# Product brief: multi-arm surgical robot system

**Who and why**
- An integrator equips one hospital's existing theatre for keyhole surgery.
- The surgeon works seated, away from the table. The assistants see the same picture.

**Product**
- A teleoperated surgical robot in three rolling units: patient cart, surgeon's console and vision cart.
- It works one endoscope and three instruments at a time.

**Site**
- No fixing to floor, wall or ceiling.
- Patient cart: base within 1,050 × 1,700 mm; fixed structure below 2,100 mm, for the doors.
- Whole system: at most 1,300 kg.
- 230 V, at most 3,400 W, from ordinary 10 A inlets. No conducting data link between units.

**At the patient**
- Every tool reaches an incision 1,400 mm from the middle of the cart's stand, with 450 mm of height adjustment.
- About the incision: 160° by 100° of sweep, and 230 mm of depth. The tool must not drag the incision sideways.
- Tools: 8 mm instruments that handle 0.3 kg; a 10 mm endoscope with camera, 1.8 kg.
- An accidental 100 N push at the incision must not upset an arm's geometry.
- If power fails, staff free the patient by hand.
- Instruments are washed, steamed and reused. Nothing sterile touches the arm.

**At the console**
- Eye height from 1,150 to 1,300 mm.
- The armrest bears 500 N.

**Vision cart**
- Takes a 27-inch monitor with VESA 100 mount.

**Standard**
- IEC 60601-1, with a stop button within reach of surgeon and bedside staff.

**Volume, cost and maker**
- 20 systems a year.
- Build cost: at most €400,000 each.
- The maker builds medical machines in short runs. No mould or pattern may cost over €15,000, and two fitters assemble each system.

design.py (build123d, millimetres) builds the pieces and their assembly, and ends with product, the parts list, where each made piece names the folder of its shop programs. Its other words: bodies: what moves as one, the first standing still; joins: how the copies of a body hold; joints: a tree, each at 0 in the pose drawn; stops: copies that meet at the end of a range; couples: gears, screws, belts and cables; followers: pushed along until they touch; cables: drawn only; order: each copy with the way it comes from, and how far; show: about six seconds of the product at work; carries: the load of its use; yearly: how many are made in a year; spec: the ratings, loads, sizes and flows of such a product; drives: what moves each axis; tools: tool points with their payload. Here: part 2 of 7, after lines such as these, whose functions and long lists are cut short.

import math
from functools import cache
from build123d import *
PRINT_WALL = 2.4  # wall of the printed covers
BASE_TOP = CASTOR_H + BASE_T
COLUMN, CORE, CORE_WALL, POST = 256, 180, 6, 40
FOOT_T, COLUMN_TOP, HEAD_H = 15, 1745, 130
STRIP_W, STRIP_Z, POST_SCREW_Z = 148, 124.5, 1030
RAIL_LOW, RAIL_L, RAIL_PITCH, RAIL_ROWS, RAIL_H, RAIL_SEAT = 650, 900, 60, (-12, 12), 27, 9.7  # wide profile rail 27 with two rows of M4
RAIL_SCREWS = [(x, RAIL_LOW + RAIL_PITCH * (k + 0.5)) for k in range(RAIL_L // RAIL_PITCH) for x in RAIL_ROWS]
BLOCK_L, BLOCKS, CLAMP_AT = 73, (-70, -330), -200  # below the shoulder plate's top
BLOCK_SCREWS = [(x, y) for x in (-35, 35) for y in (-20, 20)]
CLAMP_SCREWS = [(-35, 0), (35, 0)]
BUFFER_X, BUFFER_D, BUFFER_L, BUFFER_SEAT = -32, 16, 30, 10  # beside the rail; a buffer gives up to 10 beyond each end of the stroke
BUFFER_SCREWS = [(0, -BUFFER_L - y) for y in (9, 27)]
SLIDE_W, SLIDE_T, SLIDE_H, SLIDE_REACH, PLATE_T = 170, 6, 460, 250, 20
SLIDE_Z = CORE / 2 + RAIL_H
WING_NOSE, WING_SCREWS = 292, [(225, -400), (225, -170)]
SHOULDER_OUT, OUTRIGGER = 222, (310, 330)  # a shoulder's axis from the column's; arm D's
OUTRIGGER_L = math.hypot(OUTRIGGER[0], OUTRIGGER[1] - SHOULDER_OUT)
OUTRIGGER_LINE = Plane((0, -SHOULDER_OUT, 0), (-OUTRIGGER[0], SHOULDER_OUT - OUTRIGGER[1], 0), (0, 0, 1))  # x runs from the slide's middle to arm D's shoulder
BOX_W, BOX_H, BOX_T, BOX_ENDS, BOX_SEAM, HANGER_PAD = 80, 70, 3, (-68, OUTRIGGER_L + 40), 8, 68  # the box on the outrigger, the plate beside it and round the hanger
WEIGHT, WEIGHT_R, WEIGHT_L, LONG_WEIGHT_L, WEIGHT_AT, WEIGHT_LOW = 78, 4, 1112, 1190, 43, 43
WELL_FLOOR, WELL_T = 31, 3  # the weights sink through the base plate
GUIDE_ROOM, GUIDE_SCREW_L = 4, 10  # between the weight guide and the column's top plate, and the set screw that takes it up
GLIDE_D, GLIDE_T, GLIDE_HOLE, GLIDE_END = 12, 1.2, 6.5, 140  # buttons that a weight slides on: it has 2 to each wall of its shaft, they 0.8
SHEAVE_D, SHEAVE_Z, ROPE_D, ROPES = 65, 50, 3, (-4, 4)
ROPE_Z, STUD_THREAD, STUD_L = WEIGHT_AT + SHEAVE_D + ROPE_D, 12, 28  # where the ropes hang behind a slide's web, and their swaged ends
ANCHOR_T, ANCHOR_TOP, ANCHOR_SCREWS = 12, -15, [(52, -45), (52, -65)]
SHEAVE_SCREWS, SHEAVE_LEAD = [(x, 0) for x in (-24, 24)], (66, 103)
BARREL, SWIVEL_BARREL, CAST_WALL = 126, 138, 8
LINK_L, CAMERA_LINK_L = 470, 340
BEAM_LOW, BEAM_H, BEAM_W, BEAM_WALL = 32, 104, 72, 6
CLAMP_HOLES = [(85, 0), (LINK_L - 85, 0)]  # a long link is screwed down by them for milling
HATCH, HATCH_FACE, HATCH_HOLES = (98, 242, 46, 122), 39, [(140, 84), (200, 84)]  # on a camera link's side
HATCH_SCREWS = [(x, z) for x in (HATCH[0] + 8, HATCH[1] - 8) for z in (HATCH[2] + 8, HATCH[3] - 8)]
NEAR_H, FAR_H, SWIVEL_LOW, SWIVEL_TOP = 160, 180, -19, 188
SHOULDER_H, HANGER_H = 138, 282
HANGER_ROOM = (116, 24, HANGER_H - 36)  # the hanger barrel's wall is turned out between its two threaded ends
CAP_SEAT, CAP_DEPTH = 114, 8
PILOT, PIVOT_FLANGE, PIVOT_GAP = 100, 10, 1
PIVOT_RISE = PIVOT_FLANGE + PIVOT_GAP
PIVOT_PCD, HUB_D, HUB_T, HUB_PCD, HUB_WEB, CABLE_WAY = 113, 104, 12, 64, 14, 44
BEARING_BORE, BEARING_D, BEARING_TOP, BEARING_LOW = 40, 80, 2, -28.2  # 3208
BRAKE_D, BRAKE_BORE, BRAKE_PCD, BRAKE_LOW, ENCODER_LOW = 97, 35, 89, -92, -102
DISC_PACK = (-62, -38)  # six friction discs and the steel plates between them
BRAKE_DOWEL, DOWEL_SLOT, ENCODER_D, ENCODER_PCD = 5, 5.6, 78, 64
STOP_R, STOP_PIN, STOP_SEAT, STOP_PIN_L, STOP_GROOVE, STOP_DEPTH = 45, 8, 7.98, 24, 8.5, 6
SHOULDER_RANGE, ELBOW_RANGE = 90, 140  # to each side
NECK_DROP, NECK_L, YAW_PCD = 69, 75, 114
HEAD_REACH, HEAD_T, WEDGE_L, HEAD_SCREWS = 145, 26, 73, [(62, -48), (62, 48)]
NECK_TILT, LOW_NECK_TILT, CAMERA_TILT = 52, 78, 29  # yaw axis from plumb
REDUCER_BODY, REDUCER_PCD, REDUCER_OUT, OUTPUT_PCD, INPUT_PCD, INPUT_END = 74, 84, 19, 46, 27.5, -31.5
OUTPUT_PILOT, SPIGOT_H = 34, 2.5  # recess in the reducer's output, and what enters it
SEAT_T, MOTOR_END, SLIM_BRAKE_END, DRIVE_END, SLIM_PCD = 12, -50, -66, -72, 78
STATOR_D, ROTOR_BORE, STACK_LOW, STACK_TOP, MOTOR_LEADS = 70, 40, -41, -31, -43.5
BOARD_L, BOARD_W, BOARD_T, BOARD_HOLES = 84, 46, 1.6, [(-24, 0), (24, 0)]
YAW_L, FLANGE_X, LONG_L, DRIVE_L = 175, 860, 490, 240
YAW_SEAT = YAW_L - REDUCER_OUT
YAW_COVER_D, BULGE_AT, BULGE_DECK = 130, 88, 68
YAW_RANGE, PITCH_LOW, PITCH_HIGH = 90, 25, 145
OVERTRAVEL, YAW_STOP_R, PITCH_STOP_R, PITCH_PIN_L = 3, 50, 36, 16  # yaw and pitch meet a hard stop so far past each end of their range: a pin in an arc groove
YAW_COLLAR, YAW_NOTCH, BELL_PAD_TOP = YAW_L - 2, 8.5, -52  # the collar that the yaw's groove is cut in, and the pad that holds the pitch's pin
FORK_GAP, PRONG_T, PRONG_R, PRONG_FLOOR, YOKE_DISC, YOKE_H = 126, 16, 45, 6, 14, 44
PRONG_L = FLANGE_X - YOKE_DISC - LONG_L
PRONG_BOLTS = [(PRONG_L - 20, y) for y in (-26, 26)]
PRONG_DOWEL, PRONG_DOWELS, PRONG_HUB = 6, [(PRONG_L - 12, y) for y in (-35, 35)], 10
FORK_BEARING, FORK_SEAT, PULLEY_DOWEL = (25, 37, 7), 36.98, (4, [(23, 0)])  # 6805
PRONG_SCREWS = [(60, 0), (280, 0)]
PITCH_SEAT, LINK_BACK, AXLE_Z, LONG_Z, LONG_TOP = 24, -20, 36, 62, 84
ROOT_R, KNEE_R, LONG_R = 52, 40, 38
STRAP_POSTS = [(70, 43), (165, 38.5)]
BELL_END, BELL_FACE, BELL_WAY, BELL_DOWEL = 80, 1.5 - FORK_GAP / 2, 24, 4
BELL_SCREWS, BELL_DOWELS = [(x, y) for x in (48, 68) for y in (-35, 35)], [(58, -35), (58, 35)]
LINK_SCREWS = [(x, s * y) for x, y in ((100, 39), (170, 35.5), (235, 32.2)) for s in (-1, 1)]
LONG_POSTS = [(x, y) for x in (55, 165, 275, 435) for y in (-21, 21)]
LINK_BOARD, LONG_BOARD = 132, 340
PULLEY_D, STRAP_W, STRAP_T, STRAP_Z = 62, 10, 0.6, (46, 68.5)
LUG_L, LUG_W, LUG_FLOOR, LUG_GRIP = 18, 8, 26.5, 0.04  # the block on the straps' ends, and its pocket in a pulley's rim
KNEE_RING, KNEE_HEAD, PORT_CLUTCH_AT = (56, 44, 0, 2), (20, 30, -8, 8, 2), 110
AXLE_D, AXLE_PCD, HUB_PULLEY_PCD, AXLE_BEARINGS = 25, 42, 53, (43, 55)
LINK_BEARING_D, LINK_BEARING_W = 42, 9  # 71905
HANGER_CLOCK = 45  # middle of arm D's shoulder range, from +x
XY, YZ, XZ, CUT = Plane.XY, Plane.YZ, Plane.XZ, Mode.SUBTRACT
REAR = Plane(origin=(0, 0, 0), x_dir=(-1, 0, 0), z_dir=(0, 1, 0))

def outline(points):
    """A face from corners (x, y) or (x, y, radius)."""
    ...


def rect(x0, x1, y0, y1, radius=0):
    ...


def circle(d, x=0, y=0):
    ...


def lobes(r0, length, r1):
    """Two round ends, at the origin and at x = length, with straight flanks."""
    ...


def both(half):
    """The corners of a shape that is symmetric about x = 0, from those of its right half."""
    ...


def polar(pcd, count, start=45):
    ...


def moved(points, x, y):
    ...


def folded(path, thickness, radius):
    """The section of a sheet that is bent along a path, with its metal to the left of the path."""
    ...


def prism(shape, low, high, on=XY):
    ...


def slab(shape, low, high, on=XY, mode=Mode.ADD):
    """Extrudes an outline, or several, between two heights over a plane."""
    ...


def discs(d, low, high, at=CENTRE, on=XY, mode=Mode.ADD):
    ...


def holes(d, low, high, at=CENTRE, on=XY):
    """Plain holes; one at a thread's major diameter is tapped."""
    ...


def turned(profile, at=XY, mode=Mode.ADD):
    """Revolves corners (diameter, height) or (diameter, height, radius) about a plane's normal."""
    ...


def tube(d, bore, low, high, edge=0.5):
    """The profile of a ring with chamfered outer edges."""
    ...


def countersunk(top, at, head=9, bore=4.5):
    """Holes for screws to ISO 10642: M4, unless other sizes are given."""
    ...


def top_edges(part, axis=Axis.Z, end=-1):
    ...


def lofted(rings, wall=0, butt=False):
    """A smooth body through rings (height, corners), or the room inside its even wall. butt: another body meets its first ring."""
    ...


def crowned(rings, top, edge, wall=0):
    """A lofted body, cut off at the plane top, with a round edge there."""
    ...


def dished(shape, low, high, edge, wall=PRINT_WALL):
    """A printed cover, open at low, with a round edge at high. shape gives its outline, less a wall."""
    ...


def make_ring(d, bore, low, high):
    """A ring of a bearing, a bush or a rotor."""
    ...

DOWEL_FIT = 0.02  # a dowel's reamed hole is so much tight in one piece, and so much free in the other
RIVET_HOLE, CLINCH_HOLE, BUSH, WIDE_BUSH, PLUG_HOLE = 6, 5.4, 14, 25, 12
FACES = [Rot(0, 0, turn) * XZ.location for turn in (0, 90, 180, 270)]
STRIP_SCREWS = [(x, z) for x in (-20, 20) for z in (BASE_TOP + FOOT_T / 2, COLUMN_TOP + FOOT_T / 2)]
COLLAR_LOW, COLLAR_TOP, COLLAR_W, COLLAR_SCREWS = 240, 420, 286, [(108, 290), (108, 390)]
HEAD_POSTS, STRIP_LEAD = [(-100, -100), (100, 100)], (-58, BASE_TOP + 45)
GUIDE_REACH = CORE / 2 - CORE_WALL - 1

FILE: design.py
GUIDE_CROSS = [(s * x, s * y) for s in (1, -1) for x, y in ((GUIDE_REACH, -2), (GUIDE_REACH, 2), (2, 2), (2, GUIDE_REACH), (-2, GUIDE_REACH), (-2, 2))]


def make_weight_guide():
    """Parts the core into four shafts."""
    with BuildPart() as guide:
        slab(outline(GUIDE_CROSS), WELL_FLOOR, COLUMN_TOP - GUIDE_ROOM)
    return guide.part


def glide_seats(length):
    """Its four sides as planes, and the places of the glide buttons on each."""
    return [Plane(face) for face in FACES], [(0, GLIDE_END), (0, length - GLIDE_END)]


def make_counterweight(length=WEIGHT_L):
    """Bright drawn bar."""
    half, (sides, glides) = WEIGHT / 2, glide_seats(length)
    with BuildPart() as weight:
        slab(rect(-half, half, -half, half, WEIGHT_R), 0, length)
        holes(5, length - 20, length, [(x, 0) for x in ROPES])
        for side in sides:
            holes(GLIDE_HOLE, half - 9, half, glides, side)
    return weight.part


def make_glide_button():
    """The ribs of its stem are left off."""
    with BuildPart() as button:
        turned([(0, -6), (GLIDE_HOLE, -6), (GLIDE_HOLE, 0), (GLIDE_D, 0), (GLIDE_D - 2, GLIDE_T), (0, GLIDE_T)])
    return button.part


def make_long_counterweight():
    return make_counterweight(LONG_WEIGHT_L)


def make_lift_rail():
    with BuildPart() as rail:
        slab(outline(both([(21, 0), (21, 6), (18, 8), (18, 10), (21, 12), (21, 15)])), -RAIL_LOW - RAIL_L, -RAIL_LOW, XZ)
        holes(4.5, 0, 15, RAIL_SCREWS)
        holes(7.5, RAIL_SEAT, 15, RAIL_SCREWS)
    return rail.part


def make_lift_block(length=BLOCK_L, screws=BLOCK_SCREWS):
    with BuildPart() as block:
        slab(rect(-40, 40, -length / 2, length / 2), 4, RAIL_H)
        slab(outline(both([(21.05, 0), (21.05, 6), (18.05, 8), (18.05, 10), (21.05, 12), (21.05, 15.05)])), -length, length, XZ, CUT)
        holes(6, RAIL_H - 9, RAIL_H, screws)
    return block.part


def make_rail_clamp():
    return make_lift_block(60, CLAMP_SCREWS)


def make_lift_buffer():
    """A steel block with a polyurethane buffer, whose tip lies on y = 0.."""
    with BuildPart() as buffer:
        slab(rect(-9, 9, -BUFFER_L - 36, -BUFFER_L), 0, 22)
        discs(BUFFER_D, 0, BUFFER_L, [(0, 13)], XZ)
        holes(6.6, 0, BUFFER_SEAT, BUFFER_SCREWS)
        holes(11, BUFFER_SEAT, 22, BUFFER_SCREWS)
    return buffer.part


SLIDE_SCREWS = [p for y in BLOCKS for p in moved(BLOCK_SCREWS, 0, y)] + moved(CLAMP_SCREWS, 0, CLAMP_AT)
OUTWARD = Plane(origin=(0, 0, 0), x_dir=(0, 0, 1), z_dir=(-1, 0, 0))  # across a face: x outward, y up


SLIDE_SINK, SLIDE_HOLES = (13.5, 6.6), SLIDE_SCREWS + ANCHOR_SCREWS  # countersunk M6: the heads pass under the strip


def make_lift_slide(sunk=True):
    half = SLIDE_W / 2
    with BuildPart() as slide:
        slab(folded([(-half, SLIDE_REACH), (-half, SLIDE_Z), (half, SLIDE_Z), (half, SLIDE_REACH)], SLIDE_T, SLIDE_T + 1), PLATE_T, SLIDE_H, XZ)
        holes(SLIDE_SINK[1], SLIDE_Z, SLIDE_Z + SLIDE_T, SLIDE_HOLES)
        countersunk(SLIDE_Z + SLIDE_T, SLIDE_HOLES if sunk else [], *SLIDE_SINK)
        holes(4, -half, half, WING_SCREWS, OUTWARD)
    return slide.part


def make_rope_anchor():
    """Takes both ropes' studs behind the slide's web, above and beside the upper rail block."""
    x, foot, head = ANCHOR_SCREWS[1][0], ANCHOR_SCREWS[1][1] - 10, BLOCKS[0] + BLOCK_L / 2 + 0.5
    with BuildPart() as anchor:
        slab(outline([(x - 20, ANCHOR_TOP, 2), (x - 20, head, 2), (x - 10, head, 1.5), (x - 10, foot, 4), (x + 10, foot, 4), (x + 10, ANCHOR_TOP, 4)]), SLIDE_Z - ANCHOR_T, SLIDE_Z)
        holes(6, SLIDE_Z - ANCHOR_T, SLIDE_Z, ANCHOR_SCREWS)
        holes(5, -ANCHOR_TOP, STUD_THREAD + 1 - ANCHOR_TOP, [(WEIGHT_AT + x, ROPE_Z) for x in ROPES], XZ)
    return anchor.part


def make_rope_stud():
    """Swaged on a rope's end; its swivel and its flats are left off."""
    with BuildPart() as stud:
        turned([(0, -STUD_THREAD), (5, -STUD_THREAD), (5, 0), (6.4, 0), (6.4, STUD_L - 2), (5, STUD_L), (0, STUD_L)])
    return stud.part


def make_wing():
    half = SLIDE_W / 2 + 1.5
    with BuildPart() as wing:
        slab(folded([(half, 140), (half, WING_NOSE), (-half, WING_NOSE), (-half, 140)], 1.5, 36), 59, 435, XZ)
        slab(outline([(130, -50), (130, -440), (150, -440), (150, -200, 150), (248, -75, 20), (248, -50)]), -half - 1, half + 1, OUTWARD, CUT)
        holes(4.5, -half, half, WING_SCREWS, OUTWARD)
    return wing.part


def shoulder_plate(corners, x, y, clock):
    with BuildPart() as plate:
        slab(outline(corners), -PLATE_T, 0)
        holes(6.6, -PLATE_T, 0, moved(polar(PIVOT_PCD, 4, 45 + clock), x, y))
        holes(CABLE_WAY, -PLATE_T, 0, list({(x, y), (0, -SHOULDER_OUT)}))
    return plate.part


def make_shoulder_plate():
    return shoulder_plate(both([(SLIDE_W / 2, -WING_NOSE, 38), (SLIDE_W / 2, -131, 3)]), 0, -SHOULDER_OUT, 0)


def make_outrigger_plate():
    """Carries arm D's shoulder to the right of the column's rear face."""
    half = BOX_W / 2 + BOX_SEAM
    pad = [(OUTRIGGER_L - 80, half, 30), (OUTRIGGER_L - 45, HANGER_PAD, 30), (OUTRIGGER_L + HANGER_PAD, HANGER_PAD, 55)]
    arm = [(170, -half, 60), *((x, -y, radius) for x, y, radius in pad), *pad[::-1], (75, half, 30)]
    corners = [(SLIDE_W / 2, -WING_NOSE, 38), (SLIDE_W / 2, -131, 3), (-SLIDE_W / 2, -131, 10)] + [(*tuple(OUTRIGGER_LINE.from_local_coords((x, y)))[:2], radius) for x, y, radius in arm]
    return shoulder_plate(corners, -OUTRIGGER[0], -OUTRIGGER[1], HANGER_CLOCK)


BOX_PLUG = [tuple(OUTRIGGER_LINE.to_local_coords(Vector(PIVOT_PCD / 2 - OUTRIGGER[0], -OUTRIGGER[1], 0)))[:2]]  # over the one hanger screw that lies inside


def make_outrigger_box():
    """Welded on the outrigger plate and at its four corners, it closes the plate to a beam that bears bending and torsion. The harness runs inside.."""
    (near, far), half, corner, edge = BOX_ENDS, BOX_W / 2, 2 * BOX_T + 0.5, BOX_T + 0.2
    with BuildPart() as box:
        slab(folded([(far, 0), (far, BOX_H), (near, BOX_H), (near, 0)], BOX_T, BOX_T), corner - half, half - corner, XZ)
        slab(folded([(half, 0), (half, BOX_H), (-half, BOX_H), (-half, 0)], BOX_T, BOX_T), near + corner, far - corner, YZ)
        for x, y in ((near, -half), (far - BOX_T, half - BOX_T)):  # under the bends, the walls meet corner to corner
            slab(rect(near + edge, far - edge, y, y + BOX_T), 0, BOX_H - corner)
            slab(rect(x, x + BOX_T, edge - half, half - edge), 0, BOX_H - corner)
        holes(PLUG_HOLE, BOX_H - BOX_T, BOX_H, BOX_PLUG)
    return box.part


def make_sheave_block():
    """Upright pulley block with an encoder on its axle, which runs along x."""
    with BuildPart() as block:
        slab(rect(-31, 31, -16, 16, 4), 0, 6)
        for low in (-15, 10):
            slab(outline(both([(16, 6), (16, SHEAVE_Z + 16, 15)])), low, low + 5, YZ)
        discs(12, -15, 15, [(0, SHEAVE_Z)], YZ)
        discs(28, 15, 30, [(0, SHEAVE_Z + 2)], YZ)
        holes(6.6, 0, 6, SHEAVE_SCREWS)
    return block.part


def make_sheave():
    grooves = [p for x in ROPES for p in ((SHEAVE_D + 5, x - 3), (SHEAVE_D, x - 1.5), (SHEAVE_D, x + 1.5), (SHEAVE_D + 5, x + 3))]
    with BuildPart() as sheave:
        turned([(12.1, -9.8), (SHEAVE_D + 5, -9.8), *grooves, (SHEAVE_D + 5, 9.8), (12.1, 9.8)], Plane(origin=(0, 0, SHEAVE_Z), z_dir=(1, 0, 0)))
    return sheave.part


def make_column_strip():
    with BuildPart() as strip:
        slab(rect(-STRIP_W / 2, STRIP_W / 2, BASE_TOP + 1, COLUMN_TOP + FOOT_T), 0, 1)
        holes(4.5, 0, 1, STRIP_SCREWS)
        holes(BUSH, 0, 1, [STRIP_LEAD])  # the harness enters
    return strip.part


def make_column_collar():
    """One half; it stands off the column in front and lies on the posts at the sides."""
    half = COLUMN / 2 + 2
    with BuildPart() as collar:
        slab(folded([(-half, -1), (-half, -COLLAR_W / 2), (half, -COLLAR_W / 2), (half, -1)], 2, 12), COLLAR_LOW, COLLAR_TOP)
        holes(4.5, -half, half, [(-y, z) for y, z in COLLAR_SCREWS], YZ)
    return collar.part


def make_column_head():
    half = COLUMN / 2
    with BuildPart() as head:
        dished(lambda less: rect(less - half, half - less, less - half, half - less, 12 - less), 0, HEAD_H - 6, 4)
        discs(14, 0, HEAD_H - 7, HEAD_POSTS)
        holes(6.6, 0, 6, HEAD_POSTS)
        holes(11, 6, HEAD_H, HEAD_POSTS)
    return head.part


def make_column_lid():
    half = COLUMN / 2 - 4
    with BuildPart() as lid:
        slab(rect(-half, half, -half, half, 8), 0, 6)
        holes(11, 0, 6, HEAD_POSTS)  # for the driver
    return lid.part


def make_column_band():
    """Rubber band round the top plate."""
    half = COLUMN / 2
    with BuildPart() as band:
        slab(rect(-half - 8, half + 8, -half - 8, half + 8, 16), 0, FOOT_T)
        slab(rect(-half, half, -half, half, 8), 0, FOOT_T, mode=CUT)
    return band.part


# ---------------------------------------------------------------- set-up pivots

BRAKE_SCREWS, BRAKE_DOWELS, ENCODER_SCREWS = polar(BRAKE_PCD, 6, 0), polar(BRAKE_PCD, 2, 30), polar(ENCODER_PCD, 3, 0)


def make_pivot_housing(swing=ELBOW_RANGE):
    """Bearing cartridge."""
    sweep_angle = swing - math.degrees((STOP_GROOVE - STOP_PIN - 0.04) / 2 / STOP_R)
    with BuildPart() as housing:
        turned([(BEARING_D + 1, BEARING_LOW), (PILOT - 1.2, BEARING_LOW), (PILOT - 0.2, BEARING_LOW + 0.5), (PILOT - 0.2, 0), (BARREL - 2, 0), (BARREL - 2, PIVOT_FLANGE - 0.5),
                (BARREL - 3, PIVOT_FLANGE), (BEARING_D - 4, PIVOT_FLANGE), (BEARING_D - 4, BEARING_TOP), (BEARING_D, BEARING_TOP), (BEARING_D, BEARING_LOW + 0.5)])
        with BuildSketch(XY.offset(PIVOT_FLANGE)):
            SlotArc(Edge.make_circle(STOP_R, XY, 180 - sweep_angle, 180 + sweep_angle), STOP_GROOVE)
        extrude(amount=-STOP_DEPTH, mode=CUT)
        holes(5.5, 0, PIVOT_FLANGE, polar(PIVOT_PCD, 4))
        holes(9, 4.5, PIVOT_FLANGE, polar(PIVOT_PCD, 4))
        holes(4, BEARING_LOW, BEARING_LOW + 15, BRAKE_SCREWS)
        holes(BRAKE_DOWEL - DOWEL_FIT, BEARING_LOW, BEARING_LOW + 11, BRAKE_DOWELS)  # they centre the brake and take its torque
    return housing.part


def make_shoulder_housing():
    return make_pivot_housing(SHOULDER_RANGE)


PIVOT_KEY, PIVOT_KEY_AT, PIVOT_KEY_SEAT = (10, 8, 40), -77, 5  # DIN 6885 for a 35 mm shaft


def make_pivot_shaft():
    top, groove, half = PIVOT_RISE + HUB_T, BEARING_LOW - 1.85, PIVOT_KEY[0] / 2
    with BuildPart() as shaft:
        turned([(20, ENCODER_LOW), (BRAKE_BORE - 1.02, ENCODER_LOW), (BRAKE_BORE - 0.02, ENCODER_LOW + 0.5), (BRAKE_BORE - 0.02, -34), (BEARING_BORE - 1, -34), (BEARING_BORE, -33.5), (BEARING_BORE, groove),
                (37.5, groove), (37.5, BEARING_LOW), (BEARING_BORE, BEARING_LOW), (BEARING_BORE, BEARING_TOP), (48, BEARING_TOP), (48, PIVOT_RISE), (HUB_D - 0.2, PIVOT_RISE), (HUB_D - 0.2, top - 0.5), (HUB_D - 1.2, top), (20, top)])
        slab(rect(-half, half, PIVOT_KEY_AT, PIVOT_KEY_AT + PIVOT_KEY[2], half), BRAKE_BORE / 2 - PIVOT_KEY_SEAT, BRAKE_BORE / 2, YZ, CUT)
        holes(6.6, PIVOT_RISE, top, polar(HUB_PCD, 4))
        holes(STOP_SEAT, PIVOT_RISE, top, [(-STOP_R, 0)])
    return shaft.part


def make_pivot_brake():
    """A friction brake: it holds at any angle.

    Springs of 1.1 kN press twelve faces of 32.5 mean radius together, which gives 129 N m at a friction of 0.3. Its discs are drawn as one."""
    low, top = DISC_PACK
    bore, toward_hole = BRAKE_DOWEL + DOWEL_FIT, Plane((*BRAKE_DOWELS[1], 0), (*BRAKE_DOWELS[0], 0), (0, 0, 1))
    with BuildPart() as brake:
        turned([(70, BEARING_LOW), (BRAKE_D, BEARING_LOW), (BRAKE_D, low - 2), (BRAKE_D - 3, low - 2), (BRAKE_D - 3, low - 4), (BRAKE_D, low - 4), (BRAKE_D, BRAKE_LOW), (50, BRAKE_LOW), (50, low), (80, low), (80, top), (70, top)])
        holes(4.5, BRAKE_LOW, BEARING_LOW, BRAKE_SCREWS)
        holes(bore, BEARING_LOW - 9, BEARING_LOW, BRAKE_DOWELS[:1])
        slab(rect(-DOWEL_SLOT / 2, DOWEL_SLOT / 2, -bore / 2, bore / 2, bore / 2), BEARING_LOW - 9, BEARING_LOW, toward_hole, CUT)  # the second dowel's slot points at the first one's hole
        holes(3, BRAKE_LOW, BRAKE_LOW + 8, ENCODER_SCREWS)
    return brake.part


def make_pivot_brake_hub():
    (low, top), end = DISC_PACK, PIVOT_KEY_AT - 1
    with BuildPart() as hub:
        turned([(BRAKE_BORE, -35), (49, -35), (49, top - 0.1), (79, top - 0.1), (79, low + 0.1), (49, low + 0.1), (49, end), (BRAKE_BORE, end)])
        slab(rect(0, BRAKE_BORE / 2 + 3.3, -PIVOT_KEY[0] / 2, PIVOT_KEY[0] / 2), end, -35, mode=CUT)
    return hub.part


def make_pivot_encoder():
    with BuildPart() as encoder:
        discs(ENCODER_D, ENCODER_LOW, BRAKE_LOW)
        holes(51, ENCODER_LOW, BRAKE_LOW)
        holes(3.4, ENCODER_LOW, BRAKE_LOW, ENCODER_SCREWS)
    return encoder.part


def make_cap():
    """Its skirt is knurled."""
    with BuildPart() as cap:
        turned([(0, 1), (CAP_SEAT - 6, 1), (CAP_SEAT - 6, -7), (CAP_SEAT - 1.9, -7), (CAP_SEAT + 0.1, -5), (CAP_SEAT + 0.1, 0), (CAP_SEAT + 5, 0), (CAP_SEAT + 5, 2), (CAP_SEAT - 3, 6), (0, 6)])
    return cap.part


def make_shoulder_barrel(high=SHOULDER_H):
    with BuildPart() as barrel:
        turned([(PILOT - 1, 0), (BARREL - 1, 0), (BARREL, 0.5), (BARREL, high - 0.5), (BARREL - 1, high), (PILOT + 1, high), (PILOT, high - 0.5), (PILOT, high - 32), (PILOT - 1, high - 32)])
        holes(5, high - 16, high, polar(PIVOT_PCD, 4))
        holes(6, 0, 16, polar(PIVOT_PCD, 4))
    return barrel.part


def make_hanger_barrel():
    with BuildPart() as barrel:
        add(make_shoulder_barrel(HANGER_H))
        holes(*HANGER_ROOM)
    return barrel.part


# ---------------------------------------------------------------- set-up links and necks: sand castings, parted at y = 0

def beam(length, wall=0):
    """The beam between two barrels: it flares into both, and has draft above and below."""
    rings = []
    for share, flare in ((0, 1), (0.12, 0.4), (0.26, 0.08), (0.5, 0), (0.74, 0.08), (0.88, 0.4), (1, 1)):
        half, low, high = BEAM_W / 2 + 17 * flare, BEAM_LOW - 7 * flare, BEAM_LOW + BEAM_H + 3 * flare
        rings.append((20 + share * (length - 40), both([(0, low, 150), (half, low + 0.04 * half, 16), (half, high - 0.04 * half, 16), (0, high, 150)])))
    return YZ.location * lofted(rings, wall)


def link_ends(swivel):
    """Diameter, bottom and top of the far barrel."""
    return (SWIVEL_BARREL, SWIVEL_LOW, SWIVEL_TOP) if swivel else (BARREL, 0, FAR_H)


def far_pivot(length, swivel):
    return Pos(length, 0, SWIVEL_LOW) * Rot(180, 0, 0) if swivel else Pos(length, 0, FAR_H)


def far_cap(length, swivel):
    return Pos(length, 0, SWIVEL_TOP) if swivel else Pos(length, 0, 0) * Rot(180, 0, 0)


@cache
def link_body(length, swivel):
    d, low, top = link_ends(swivel)
    with BuildPart() as body:
        discs(BARREL, 0, NEAR_H)
        discs(d, low, top, [(length, 0)])
        add(beam(length))
    return body.part


@cache
def link_core(length, swivel, stock=0):
    """The room inside, with the stock that stays on its bored seats."""
    d, low, top = link_ends(swivel)
    inner, far, span = BARREL - 2 * CAST_WALL, d - 2 * CAST_WALL, top - low
    mouth = [(far, 22 - span), (inner, 14 - span)] if far > inner else []
    seat_end = 28 * stock / (far - PILOT) - 18
    with BuildPart() as core:
        turned([(0, -1), (CABLE_WAY, -1), (CABLE_WAY, HUB_T + HUB_WEB), (inner, HUB_T + HUB_WEB, 5), (inner, NEAR_H + 1), (0, NEAR_H + 1)])
        turned([(0, 1), (PILOT - 2 * stock, 1), (PILOT - 2 * stock, seat_end), (far, -32), *mouth, (inner, -span - 1), (0, -span - 1)], Plane(far_pivot(length, swivel)))
        add(beam(length, BEAM_WALL))
    return core.part


def hub_seat():
    """The recess and threads that take a pivot shaft's flange, at z = 0. The stop pin's upper end clocks it."""
    turned([(0, 0), (HUB_D + 1, 0), (HUB_D, 0.5), (HUB_D, HUB_T), (0, HUB_T)], mode=CUT)
    holes(6, HUB_T, HUB_T + HUB_WEB + 1, polar(HUB_PCD, 4))
    holes(STOP_PIN + 0.2, HUB_T, HUB_T + 7, [(-STOP_R, 0)])


def make_link(length, swivel):
    with BuildPart() as link:
        add(link_body(length, swivel))
        add(link_core(length, swivel), mode=CUT)
        hub_seat()
        if length == LINK_L:
            holes(6.6, 0, NEAR_H, CLAMP_HOLES)
        else:
            holes(24, -HATCH_FACE, 0, HATCH_HOLES, XZ)
            holes(3, -HATCH_FACE, 0, HATCH_SCREWS, XZ)
        holes(5, -16, 0, polar(PIVOT_PCD, 4), Plane(far_pivot(length, swivel)))
        for end in (Pos(0, 0, NEAR_H), far_cap(length, swivel)):
            turned([(0, 0), (CAP_SEAT + 1, 0), (CAP_SEAT, -0.5), (CAP_SEAT, -CAP_DEPTH), (0, -CAP_DEPTH)], Plane(end), CUT)
    return link.part


def make_inner_link():
    return make_link(LINK_L, False)


def make_camera_link():
    return make_link(CAMERA_LINK_L, False)


def make_link_hatch():
    """Covers the holes through which the harness is drawn."""
    with BuildPart() as hatch:
        slab(rect(*HATCH, 4), -HATCH_FACE, 2 - BEAM_W / 2, XZ)
        add(link_body(CAMERA_LINK_L, False), mode=CUT)
        holes(3.4, -HATCH_FACE, 0, HATCH_SCREWS, XZ)
    return hatch.part


def make_outer_link():
    return make_link(LINK_L, True)


def neck_face(tilt):
    return Pos(0, 0, NECK_DROP) * Rot(0, tilt, 0) * Pos(0, 0, NECK_L)


def mitred(d, tilt, start, short):
    """Two cylinders that meet in a mitre: from z = start to short of the neck's face."""
    mitre = Plane(Pos(0, 0, NECK_DROP) * Rot(0, tilt / 2, 0))
    upper = prism(circle(d), start, 3 * NECK_DROP).split(mitre, Keep.BOTTOM)
    return upper + prism(circle(d), -3 * NECK_L, -short, Plane(neck_face(tilt))).split(mitre, Keep.TOP)


@cache
def neck_core(tilt):
    with BuildPart() as core:
        add(mitred(PILOT - 4, tilt, HUB_T + HUB_WEB, -1))
        discs(CABLE_WAY, -1, HUB_T + HUB_WEB + 1)
    return core.part


def make_neck(tilt=NECK_TILT):
    with BuildPart() as neck:
        add(mitred(SWIVEL_BARREL - 6, tilt, 0, 0))
        add(neck_core(tilt), mode=CUT)
        hub_seat()
        holes(5, -16, 0, polar(YAW_PCD, 4), Plane(neck_face(tilt)))
    return neck.part


def make_low_neck():
    return make_neck(LOW_NECK_TILT)


WEDGE_FACE = Pos(HEAD_REACH, 0, 0) * Rot(180, 0, 0) * Rot(0, CAMERA_TILT, 0) * Pos(0, 0, WEDGE_L)
HEAD_END = HEAD_REACH + 10


def make_head_plate():
    """The camera arm's swivel looks up; this plate carries its yaw housing out in front."""
    with BuildPart() as plate:
        slab(lobes(SWIVEL_BARREL / 2, HEAD_END, SWIVEL_BARREL / 2), 0, HEAD_T)
        hub_seat()
        holes(CABLE_WAY, 0, HEAD_T)
        holes(80, 0, HEAD_T, [(HEAD_REACH, 0)])
        holes(4, HEAD_T - 14, HEAD_T, HEAD_SCREWS)
    return plate.part


def make_head_wedge():
    with BuildPart() as wedge:
        add(make_ring(YAW_COVER_D, PILOT - 2, -2 * WEDGE_L, 0))
        split(bisect_by=Plane(WEDGE_FACE.inverse()), keep=Keep.BOTTOM)
        holes(5, -16, 0, polar(YAW_PCD, 4))
    return wedge.part


HEAD_HOOD_H = 64


def make_head_hood():
    radius = SWIVEL_BARREL / 2
    with BuildPart() as hood:
        dished(lambda less: lobes(radius - less, HEAD_END, radius - less), 0, HEAD_HOOD_H, 8)
        discs(13, 0, HEAD_HOOD_H - 1, HEAD_SCREWS)
        discs(CAP_SEAT + 6, HEAD_HOOD_H - 7, HEAD_HOOD_H - 1, [(HEAD_END, 0)])
        holes(CAP_SEAT, HEAD_HOOD_H - 7, HEAD_HOOD_H, [(HEAD_END, 0)])
        holes(4.5, 0, 4, HEAD_SCREWS)
        holes(8.5, 4, HEAD_HOOD_H, HEAD_SCREWS)
    return hood.part


# ---------------------------------------------------------------- yaw and pitch drives

REDUCER_SCREWS, INPUT_SCREWS = polar(REDUCER_PCD, 6, 0), polar(INPUT_PCD, 3, 0)  # every other hole of the reducer: enough for its peak torque
OUTPUT_SCREWS, SLIM_SCREWS = polar(OUTPUT_PCD, 8, 22.5), polar(SLIM_PCD, 3, 30)


def make_reducer_housing():
    with BuildPart() as case:
        turned([(26.9, -25.5), (REDUCER_BODY - 1.6, -25.5), (REDUCER_BODY, -24.7), (REDUCER_BODY, 0), (95, 0), (95, 8), (REDUCER_BODY, 8), (REDUCER_BODY, REDUCER_OUT - 1), (62.9, REDUCER_OUT - 1), (62.9, 2), (26.9, 2)])
        holes(3.5, 0, 8, polar(REDUCER_PCD, 12, 0))
    return case.part


def make_reducer_output():
    with BuildPart() as output:
        turned(tube(62, 26.9, 2.3, REDUCER_OUT))
        holes(OUTPUT_PILOT, REDUCER_OUT - 3, REDUCER_OUT)
        holes(4, REDUCER_OUT - 6, REDUCER_OUT, OUTPUT_SCREWS)
    return output.part


def make_reducer_input():
    with BuildPart() as shaft:
        turned([(21, INPUT_END), (34, INPUT_END), (34, -25.9), (26, -25.9), (26, REDUCER_OUT - 3.5), (21, REDUCER_OUT - 3.5)])
        holes(3, INPUT_END, INPUT_END + 4.5, polar(INPUT_PCD, 6, 0))
    return shaft.part


def make_motor_housing():
    with BuildPart() as housing:
        turned([(REDUCER_BODY + 1.1, -SEAT_T), (91, -SEAT_T), (92, -SEAT_T - 0.5), (92, MOTOR_END + 0.5), (91, MOTOR_END), (46, MOTOR_END), (46, MOTOR_END + 4), (STATOR_D - 3, MOTOR_END + 4), (STATOR_D - 3, STACK_LOW),
                (STATOR_D + 0.05, STACK_LOW), (STATOR_D + 0.05, -26), (REDUCER_BODY + 0.1, -26), (REDUCER_BODY + 0.1, -SEAT_T - 0.5)])
        holes(3, -SEAT_T - 14, -SEAT_T, REDUCER_SCREWS)
        holes(3, MOTOR_END, MOTOR_END + 12, SLIM_SCREWS)
        holes(4.5, 30, 47, [(0, MOTOR_LEADS)], YZ)  # motor leads
    return housing.part


def make_stator():
    with BuildPart() as stator:
        turned([(52, STACK_LOW), (53, STACK_LOW - 4), (STATOR_D - 5, STACK_LOW - 4), (STATOR_D - 5, STACK_LOW), (STATOR_D, STACK_LOW), (STATOR_D, STACK_TOP), (STATOR_D - 5, STACK_TOP), (STATOR_D - 5, STACK_TOP + 4), (53, STACK_TOP + 4), (52, STACK_TOP)])
    return stator.part

def make_rotor_shaft():
    seat = ROTOR_BORE - 0.04
    with BuildPart() as shaft:
        turned([(34.04, -26.5), (44, -26.5), (44, STACK_TOP), (seat, STACK_TOP), (seat, DRIVE_END + 0.5), (seat - 1, DRIVE_END), (34, DRIVE_END), (34, INPUT_END - 3), (21, INPUT_END - 3), (21, INPUT_END), (34.04, INPUT_END)])
        holes(3.4, INPUT_END - 3, INPUT_END, INPUT_SCREWS)
    return shaft.part


def make_drive_brake():
    with BuildPart() as brake:
        turned([(50, MOTOR_END), (86, MOTOR_END), (86, SLIM_BRAKE_END), (50, SLIM_BRAKE_END), (50, MOTOR_END - 5.1), (68, MOTOR_END - 5.1), (68, MOTOR_END - 2.9), (50, MOTOR_END - 2.9)])
        holes(3.4, SLIM_BRAKE_END, MOTOR_END, SLIM_SCREWS)
    return brake.part


def make_drive_brake_hub():
    bore = ROTOR_BORE
    with BuildPart() as hub:
        turned([(bore, MOTOR_END - 1), (48, MOTOR_END - 1), (48, MOTOR_END - 3), (67, MOTOR_END - 3), (67, MOTOR_END - 5), (48, MOTOR_END - 5), (48, MOTOR_END - 11), (bore, MOTOR_END - 11)])
    return hub.part


def make_drive_encoder():
    with BuildPart() as encoder:
        discs(86, DRIVE_END, SLIM_BRAKE_END)
        holes(55, DRIVE_END, SLIM_BRAKE_END)
        holes(3.4, DRIVE_END, SLIM_BRAKE_END, SLIM_SCREWS)
    return encoder.part


def make_servo_board():
    with BuildPart() as board:
        slab(rect(-BOARD_L / 2, BOARD_L / 2, -BOARD_W / 2, BOARD_W / 2), 0, BOARD_T)
        holes(3.2, 0, BOARD_T, BOARD_HOLES)
    return board.part


# ---------------------------------------------------------------- yaw housing and fork

YAW_COVER_SCREWS, YAW_LEADS = [(0, YAW_SEAT - 30)], [(0, BULGE_AT - 30), (0, YAW_SEAT + SLIM_BRAKE_END + 1), (0, YAW_SEAT + MOTOR_LEADS)]
BULGE = Plane(origin=(BULGE_DECK, 0, BULGE_AT), x_dir=(0, 0, 1), z_dir=(1, 0, 0))
BULGE_L, BULGE_W, BULGE_H, BULGE_SCREWS, BULGE_HOLE = 136, 92, 30, [(-54, 0), (54, 0)], (-38, 29)


def stop_groove(radius, middle, swing):
    """The arc in which a stop pin swings to each side of its middle, and over the range's ends."""
    half = swing + OVERTRAVEL - math.degrees((STOP_GROOVE - STOP_PIN) / 2 / radius)
    return Face(Wire(Edge.make_circle(radius, XY, middle - half, middle + half)).offset_2d(STOP_GROOVE / 2))


YAW_GROOVE, YAW_PIN = stop_groove(YAW_STOP_R, 270, YAW_RANGE), (0, -YAW_STOP_R)
PITCH_GROOVE, PITCH_PIN = stop_groove(PITCH_STOP_R, 180, (PITCH_HIGH - PITCH_LOW) / 2), polar(2 * PITCH_STOP_R, 1, 180 - (PITCH_LOW + PITCH_HIGH) / 2)


def make_yaw_mount():
    with BuildPart() as mount:
        turned([(97, 0), (YAW_COVER_D - 1, 0), (YAW_COVER_D, 0.5), (YAW_COVER_D, 10), (104, 10), (104, YAW_COLLAR - 0.5), (103, YAW_COLLAR), (96, YAW_COLLAR), (96, YAW_SEAT), (REDUCER_BODY + 1.04, YAW_SEAT),
                (REDUCER_BODY + 0.04, YAW_SEAT - 0.5), (REDUCER_BODY + 0.04, YAW_SEAT - SEAT_T), (96, YAW_SEAT - SEAT_T), (96, 0.5)])
        slab(YAW_GROOVE, YAW_COLLAR - YAW_NOTCH, YAW_COLLAR, mode=CUT)
        holes(5.5, 0, 10, polar(YAW_PCD, 4))
        holes(3.4, YAW_SEAT - SEAT_T, YAW_SEAT, REDUCER_SCREWS)
        holes(BUSH, 40, 53, YAW_LEADS, YZ)  # leads to the servo board
        holes(3, -53, 53, YAW_COVER_SCREWS, XZ)
    return mount.part


def make_yaw_cover():
    inner = YAW_COVER_D - 2 * PRINT_WALL
    with BuildPart() as cover:
        discs(YAW_COVER_D, 10, YAW_L - 1)
        slab(rect(-BULGE_L / 2, BULGE_L / 2, -BULGE_W / 2, BULGE_W / 2, 22), -30, 0, BULGE)
        holes(inner, 10, YAW_L - 1 - PRINT_WALL)
        holes(2 * YAW_STOP_R + STOP_PIN + 2, YAW_L - 5, YAW_L)
        for low in (-63, 52.1):
            discs(12, low, low + 10.9, YAW_COVER_SCREWS, XZ)
        holes(3.4, -66, 66, YAW_COVER_SCREWS, XZ)
        for low in (-66, 56):
            holes(6.5, low, low + 10, YAW_COVER_SCREWS, XZ)
        discs(7, 0, 4, BOARD_HOLES, BULGE)
        discs(8, -8, -3, BULGE_SCREWS, BULGE)
        holes(2.4, -8, 4, BOARD_HOLES + BULGE_SCREWS, BULGE)
        holes(14, -20, 0, [BULGE_HOLE], BULGE)
    return cover.part


def make_yaw_lid():
    ring = lambda less: both([(BULGE_L / 2 - less, less - BULGE_W / 2, 22 - less / 2), (BULGE_L / 2 - less, BULGE_W / 2 - less, 22 - less / 2)])
    rings = [(0, ring(0)), (BULGE_H + 2, ring(9))]
    with BuildPart() as lid:
        add(crowned(rings, XY.offset(BULGE_H), 12))
        add(crowned(rings, XY.offset(BULGE_H), 12, PRINT_WALL), mode=CUT)
        discs(9.5, 0, BULGE_H - 4, BULGE_SCREWS)
        holes(3.2, 0, 3, BULGE_SCREWS)
        holes(6.2, 3, BULGE_H, BULGE_SCREWS)
    return lid.part


def make_yoke():
    half, (bolts, dowels) = FORK_GAP / 2, ([(y, FLANGE_X - LONG_L - x) for x, y in points] for points in (PRONG_BOLTS, PRONG_DOWELS))
    with BuildPart() as yoke:
        discs(FORK_GAP + 4, 0, YOKE_DISC)
        discs(OUTPUT_PILOT - 0.04, -SPIGOT_H, 0)
        slab(rect(-PRONG_R, PRONG_R, -half, half, 2), YOKE_DISC, YOKE_H)
        holes(60, 11, YOKE_H)
        holes(21, -SPIGOT_H, 11)
        holes(4.5, 0, 11, OUTPUT_SCREWS)
        holes(STOP_SEAT, 0, 17, [YAW_PIN])
        holes(14, -half, half, [(0, bolts[0][1] - 2)], XZ)  # harness
        for s in (-1, 1):
            holes(8, s * (half - 22), s * half, bolts, XZ)
            holes(PRONG_DOWEL - DOWEL_FIT, s * (half - 14), s * half, dowels, XZ)
    return yoke.part


def make_guard_tube():
    """It turns with the yoke, and keeps the harness off the spinning bore of the yaw drive."""
    low = DRIVE_END - REDUCER_OUT - 4
    with BuildPart() as guard:
        turned([(16, low + 1), (18, low), (19.5, low), (19.5, -SPIGOT_H), (20.96, -SPIGOT_H), (20.96, 11), (27, 11), (27, 13), (19, 13), (16, 11.5)])
    return guard.part


def prong_outline(less):
    r = PRONG_R - less
    return outline([(-r, -r, r), (PRONG_L - less, -r, 16 - less), (PRONG_L - less, r, 16 - less), (-r, r, r)])


PRONG_LEAD = (PRONG_BOLTS[0][0] + 2, 0)


def make_prong():
    """Its bore takes the fixed pulley's spigot on one side of the drive link, and the bell's bearing on the other, where the harness runs."""
    root, inner = PRONG_L - 38, PRONG_R - 7
    with BuildPart() as prong:
        slab(prong_outline(0), 0, PRONG_T)
        fillet(top_edges(prong), 4)
        slab(outline(along([(-inner, -inner, inner), (root, -inner, 9)])), PRONG_HUB, PRONG_T, mode=CUT)
        slab(rect(34, root, -inner, inner, 9), PRONG_FLOOR, PRONG_T, mode=CUT)
        slab(rect(root - 20, PRONG_LEAD[0] + 10, -10, 10, 9), PRONG_FLOOR, PRONG_T, mode=CUT)
        discs(12, PRONG_FLOOR, PRONG_T, PRONG_SCREWS)
        holes(3, 0, PRONG_T, PRONG_SCREWS)
        holes(FORK_SEAT, 0, FORK_BEARING[2])
        holes(33, 0, PRONG_HUB)
        slab(PITCH_GROOVE, 0, STOP_DEPTH, mode=CUT)
        holes(4.5, 0, PRONG_HUB, OUTPUT_SCREWS)
        holes(PULLEY_DOWEL[0] + DOWEL_FIT, 0, PRONG_HUB, PULLEY_DOWEL[1])
        holes(9, 0, PRONG_FLOOR, PRONG_BOLTS)
        holes(14, PRONG_FLOOR, PRONG_T, PRONG_BOLTS)
        holes(PRONG_DOWEL + DOWEL_FIT, 0, PRONG_T, PRONG_DOWELS)
        holes(BUSH, 0, PRONG_FLOOR, [PRONG_LEAD])
    return prong.part


def make_prong_cover():
    with BuildPart() as cover:
        slab(prong_outline(4.5), 0, 1.5)
        holes(3.4, 0, 1.5, PRONG_SCREWS)
    return cover.part


# ---------------------------------------------------------------- pitch linkage

def drive_outline(less):
    return lobes(ROOT_R - less, DRIVE_L, KNEE_R - less)


LINK_BOARD_Z, LONG_FLOOR, LONG_BOARD_Z = PITCH_SEAT - 9, LONG_Z + 4, LONG_Z + 7


def link_room():
    """The pocket for the servo board and the harness."""
    return outline(along([(BELL_END + 2, -35, 8), (DRIVE_L + 28, -27, 24)]))


def make_drive_link():
    with BuildPart() as link:
        slab(drive_outline(0), LINK_BACK, PITCH_SEAT)
        discs(58, PITCH_SEAT, AXLE_Z, [(DRIVE_L, 0)])
        holes(2 * ROOT_R - 8, LINK_BACK, PITCH_SEAT - SEAT_T)
        slab(rect(0, BELL_END + 20, -BELL_WAY, BELL_WAY), LINK_BACK, PITCH_SEAT - SEAT_T, mode=CUT)
        slab(link_room(), LINK_BACK, PITCH_SEAT - 5, mode=CUT)
        discs(7, LINK_BOARD_Z, PITCH_SEAT - 5, moved(BOARD_HOLES, LINK_BOARD, 0))
        turned([(0, 0), (REDUCER_BODY + 0.04, 0), (REDUCER_BODY + 0.04, PITCH_SEAT - 0.5), (REDUCER_BODY + 1.04, PITCH_SEAT), (0, PITCH_SEAT)], mode=CUT)
        holes(3.4, 0, PITCH_SEAT, REDUCER_SCREWS)
        holes(15, 0, AXLE_Z, [(DRIVE_L, 0)])
        holes(4, AXLE_Z - 14, AXLE_Z, moved(polar(AXLE_PCD, 4), DRIVE_L, 0))
        holes(3, LINK_BOARD_Z, PITCH_SEAT, moved(BOARD_HOLES, LINK_BOARD, 0))
        holes(4, LINK_BACK, LINK_BACK + 13, LINK_SCREWS + BELL_SCREWS)
        holes(BELL_DOWEL - DOWEL_FIT, LINK_BACK, LINK_BACK + 8, BELL_DOWELS)
        holes(3, PITCH_SEAT - 9, PITCH_SEAT, along(STRAP_POSTS))
    return link.part


def make_bearing_bell():
    """Covers the pitch motor. Its hollow journal runs in the second prong, so that the fork carries the arm on both sides."""
    bore, _, wide = FORK_BEARING
    floor, end = BELL_FACE + 4, -FORK_GAP / 2 - wide
    with BuildPart() as bell:
        slab(drive_outline(0), BELL_FACE, LINK_BACK)
        split(bisect_by=YZ.offset(BELL_END), keep=Keep.BOTTOM)
        fillet(top_edges(bell, end=0), 8)
        discs(bore + 3, -FORK_GAP / 2, BELL_FACE)
        discs(bore, end, BELL_FACE)
        holes(2 * ROOT_R - 8, BELL_PAD_TOP, LINK_BACK)
        room = (circle(2 * ROOT_R - 10) & rect(-ROOT_R, ROOT_R, -ROOT_R, BELL_WAY)).face()
        slab(room.fillet_2d(6, room.vertices().sort_by(Axis.X)[:1]), floor, BELL_PAD_TOP, mode=CUT)
        holes(STOP_SEAT, BELL_FACE, BELL_PAD_TOP, PITCH_PIN)
        slab(rect(0, BELL_END - 10, -BELL_WAY, BELL_WAY, 8), floor, LINK_BACK, mode=CUT)
        slab(rect(0, BELL_END + 1, -BELL_WAY, BELL_WAY), LINK_BACK - 13, LINK_BACK, mode=CUT)
        holes(19, end, floor)
        holes(4.5, BELL_FACE, LINK_BACK, BELL_SCREWS)
        holes(7.5, BELL_FACE, LINK_BACK - 22, BELL_SCREWS)
        holes(BELL_DOWEL + DOWEL_FIT, LINK_BACK - 8, LINK_BACK, BELL_DOWELS)
    return bell.part


def make_motor_cover():
    """It closes the drive link to a box that bears torsion."""
    back = LINK_BACK - 16
    with BuildPart() as cover:
        slab(drive_outline(0), back, LINK_BACK)
        split(bisect_by=YZ.offset(BELL_END + 0.3), keep=Keep.TOP)
        fillet(top_edges(cover, end=0), 4)
        slab(outline(along([(BELL_END + 6, -33, 8), (DRIVE_L + 28, -25, 22)])), back + 2.5, LINK_BACK, mode=CUT)
        slab(rect(BELL_END, BELL_END + 20, -BELL_WAY, BELL_WAY), LINK_BACK - 12, LINK_BACK, mode=CUT)
        holes(4.5, back, LINK_BACK, LINK_SCREWS)
        holes(7.5, back, back + 4.5, LINK_SCREWS)
    return cover.part


def make_left_strap_cover():
    """One half: it comes off sideways, so that the strap is changed with the arm whole."""
    top = LONG_Z - 1.5
    with BuildPart() as cover:
        dished(drive_outline, PITCH_SEAT, top, 5)
        discs(9, PITCH_SEAT, top - 2, STRAP_POSTS)
        holes(3.4, PITCH_SEAT, top, STRAP_POSTS)
        holes(6.2, PITCH_SEAT + 3, top, STRAP_POSTS)
        holes(PULLEY_D + 4, top - 3, top, [(0, 0), (DRIVE_L, 0)])
        split(bisect_by=XZ.offset(-0.15), keep=Keep.BOTTOM)
    return cover.part


def make_right_strap_cover():
    with BuildPart() as cover:
        mirror(make_left_strap_cover(), XZ)
    return cover.part


def track(low):
    """The rim of a pulley whose strap lies above low, from below."""
    high = low + STRAP_W
    return [(PULLEY_D + 3, low - 1.5), (PULLEY_D + 3, low - 0.3), (PULLEY_D, low - 0.3), (PULLEY_D, high + 0.3), (PULLEY_D + 3, high + 0.3), (PULLEY_D + 3, high + 1.5)]


def lug_outline(low, more=0):
    return rect(-(LUG_L + more) / 2, (LUG_L + more) / 2, low + (STRAP_W - LUG_W) / 2, low + (STRAP_W + LUG_W) / 2, 2)


def anchor(low, on):
    """The pocket for the straps' lug, where they lie on the rim over the whole range."""
    slab(lug_outline(low), LUG_FLOOR, PULLEY_D, on, CUT)


def make_fixed_pulley():
    """Stands still with the fork. Its spigots centre it in the reducer and in the prong, and a dowel clocks it.."""
    low, top, pilot, spigot = PITCH_SEAT + REDUCER_OUT, FORK_GAP / 2, OUTPUT_PILOT - 0.04, FORK_SEAT - 0.04
    with BuildPart() as pulley:
        turned([(21, low - SPIGOT_H), (pilot - 1, low - SPIGOT_H), (pilot, low - SPIGOT_H + 0.5), (pilot, low), (58, low), (58, STRAP_Z[0] - 1.5), *track(STRAP_Z[0]), (58, STRAP_Z[0] + STRAP_W + 1.5),
                (58, top), (spigot, top), (spigot, top + 3.5), (spigot - 1, top + 4), (21, top + 4)])
        holes(4.5, low, top, OUTPUT_SCREWS)
        holes(PULLEY_DOWEL[0] - DOWEL_FIT, top - 9, top, PULLEY_DOWEL[1])
        anchor(STRAP_Z[0], XZ)
    return pulley.part


def make_hub_pulley():
    """Holds the two bearings of a pivot, back to back, under the long link."""
    low, (first, second), seat, shoulder = AXLE_BEARINGS[0] - 0.5, AXLE_BEARINGS, LINK_BEARING_D - 0.02, LINK_BEARING_D - 3
    with BuildPart() as hub:
        turned([(LINK_BEARING_D + 1, low), (PULLEY_D, low), (PULLEY_D, STRAP_Z[0] - 1.5), *track(STRAP_Z[0]), (PULLEY_D, STRAP_Z[0] + STRAP_W + 1.5), (PULLEY_D, LONG_Z), (seat, LONG_Z),
                (seat, second), (shoulder, second), (shoulder, first + LINK_BEARING_W), (seat, first + LINK_BEARING_W), (seat, low + 0.5)])
        holes(4, LONG_Z - 14, LONG_Z, polar(HUB_PULLEY_PCD, 4))
        anchor(STRAP_Z[0], REAR)
    return hub.part


AXLE_KEY, AXLE_KEY_AT, AXLE_NUT, AXLE_THREAD, AXLE_END = (6, 6, 12), 65, 80, 22, 84.5  # M22 x 1


def make_link_axle():
    """Its locknut clamps pulley, inner rings and spacer against the shoulder, which preloads the pair of bearings.."""
    step, relief = AXLE_NUT - 2, AXLE_THREAD - 1.6
    with BuildPart() as axle:
        turned([(15, AXLE_Z), (54, AXLE_Z), (54, AXLE_Z + 5), (28, AXLE_Z + 5), (28, AXLE_BEARINGS[0]), (AXLE_D, AXLE_BEARINGS[0]), (AXLE_D, step - 0.5), (AXLE_D - 1, step), (relief, step), (relief, step + 1.8),
                (AXLE_THREAD, step + 1.8), (AXLE_THREAD, AXLE_END - 0.5), (AXLE_THREAD - 1, AXLE_END), (15, AXLE_END)])
        countersunk(AXLE_Z + 5, polar(AXLE_PCD, 4))
        slab(rect(-3, 3, AXLE_KEY_AT, AXLE_KEY_AT + AXLE_KEY[2], 3), AXLE_D / 2 - 3.5, AXLE_D / 2, YZ, CUT)
    return axle.part


def make_bearing_spacer():
    """Between the inner rings."""
    return make_ring(28.6, AXLE_D + 0.1, AXLE_BEARINGS[0] + LINK_BEARING_W, AXLE_BEARINGS[1])


def make_axle_nut():
    with BuildPart() as nut:
        turned(tube(32, AXLE_THREAD, 0, 4))
        slab([rect(x - 2, x + 2, y - 2, y + 2) for x, y in polar(32, 4, 0)], 0, 4, mode=CUT)
    return nut.part


def make_keyed_pulley():
    low = AXLE_BEARINGS[1] + LINK_BEARING_W
    with BuildPart() as pulley:
        turned([(AXLE_D + 0.02, low), (29, low), (29, low + 1), (33, low + 1), (33, STRAP_Z[1] - 1.5), *track(STRAP_Z[1]), (AXLE_D + 0.02, AXLE_NUT)])
        slab(rect(0, AXLE_D / 2 + 2.8, -3, 3), low, AXLE_NUT, mode=CUT)
        for on in (XZ, REAR):
            anchor(STRAP_Z[1], on)
    return pulley.part


def make_strap(length):
    """Two open straps between two lugs, drawn up by a turnbuckle. Drawn as one plain loop, simplified.

    The short pair is set to 1100 N; the long pair is set to 750 N."""
    with BuildPart() as strap:
        slab(lobes(PULLEY_D / 2 + STRAP_T, length, PULLEY_D / 2 + STRAP_T), 0, STRAP_W)
        slab(lobes(PULLEY_D / 2, length, PULLEY_D / 2), 0, STRAP_W, mode=CUT)
    return strap.part


def make_strap_lug():
    """All plies are welded to it. It bears on its pocket's end, with 90 MPa at 2.2 kN, and no screw takes the pull.."""
    with BuildPart() as lug:
        slab(lug_outline(0, LUG_GRIP), LUG_FLOOR, PULLEY_D / 2, REAR)
        discs(PULLEY_D, 0, STRAP_W, mode=Mode.INTERSECT)
    return lug.part


def make_knee_encoder():
    """Reads the knee's angle behind the short straps: if it differs from the pitch drive's, the system stops.."""
    with BuildPart() as head:
        slab(rect(*KNEE_HEAD), -1, 7.5)
    return head.part


def make_long_link():
    ends = [(0, 0), (LONG_L, 0)]
    with BuildPart() as link:
        slab(lobes(LONG_R, LONG_L, LONG_R), LONG_Z, LONG_TOP)
        fillet(top_edges(link, end=0), 4)
        slab(lobes(LONG_R - 3.5, LONG_L, LONG_R - 3.5), LONG_FLOOR, LONG_TOP, mode=CUT)
        discs(9, LONG_FLOOR, LONG_TOP, LONG_POSTS)
        discs(7, LONG_FLOOR, LONG_BOARD_Z, moved(BOARD_HOLES, LONG_BOARD, 0))
        holes(LINK_BEARING_D + 0.04, LONG_Z, LONG_FLOOR, ends)
        countersunk(LONG_FLOOR, [p for end in ends for p in moved(polar(HUB_PULLEY_PCD, 4), *end)])
        holes(4, LONG_TOP - 12, LONG_TOP, LONG_POSTS)
        holes(3, LONG_Z, LONG_BOARD_Z, moved(BOARD_HOLES, LONG_BOARD, 0))
    return link.part


def make_long_link_cover():
    """It closes the link to a box that bears torsion; dished, so that the harness can turn out of the axles."""
    with BuildPart() as cover:
        slab(lobes(LONG_R - 0.5, LONG_L, LONG_R - 0.5), 0, 10)
        fillet(top_edges(cover), 6)
        slab(lobes(LONG_R - 6, LONG_L, LONG_R - 6), 0, 7.5, mode=CUT)
        discs(10, 0, 7.5, LONG_POSTS)
        holes(4.5, 0, 10, LONG_POSTS)
        holes(7.5, 5.5, 10, LONG_POSTS)
        holes(4.5, 7.5, 10, [(PORT_CLUTCH_AT, 0)])  # the port clutch's wires
    return cover.part


def make_port_clutch():
    """Held down, it opens the lift's and the three pivots' brakes; its dome is drawn fixed."""
    with BuildPart() as button:
        slab(rect(-22, 22, -10.5, 10.5, 4), 0, 4)
        fillet(top_edges(button), 2)
    return button.part


# ---------------------------------------------------------------- spar and sled

def along(half):
    """The corners of a shape that is symmetric about the x axis, from those of its lower half."""
    return half + [(p[0], -p[1], *p[2:]) for p in half[::-1] if p[1]]
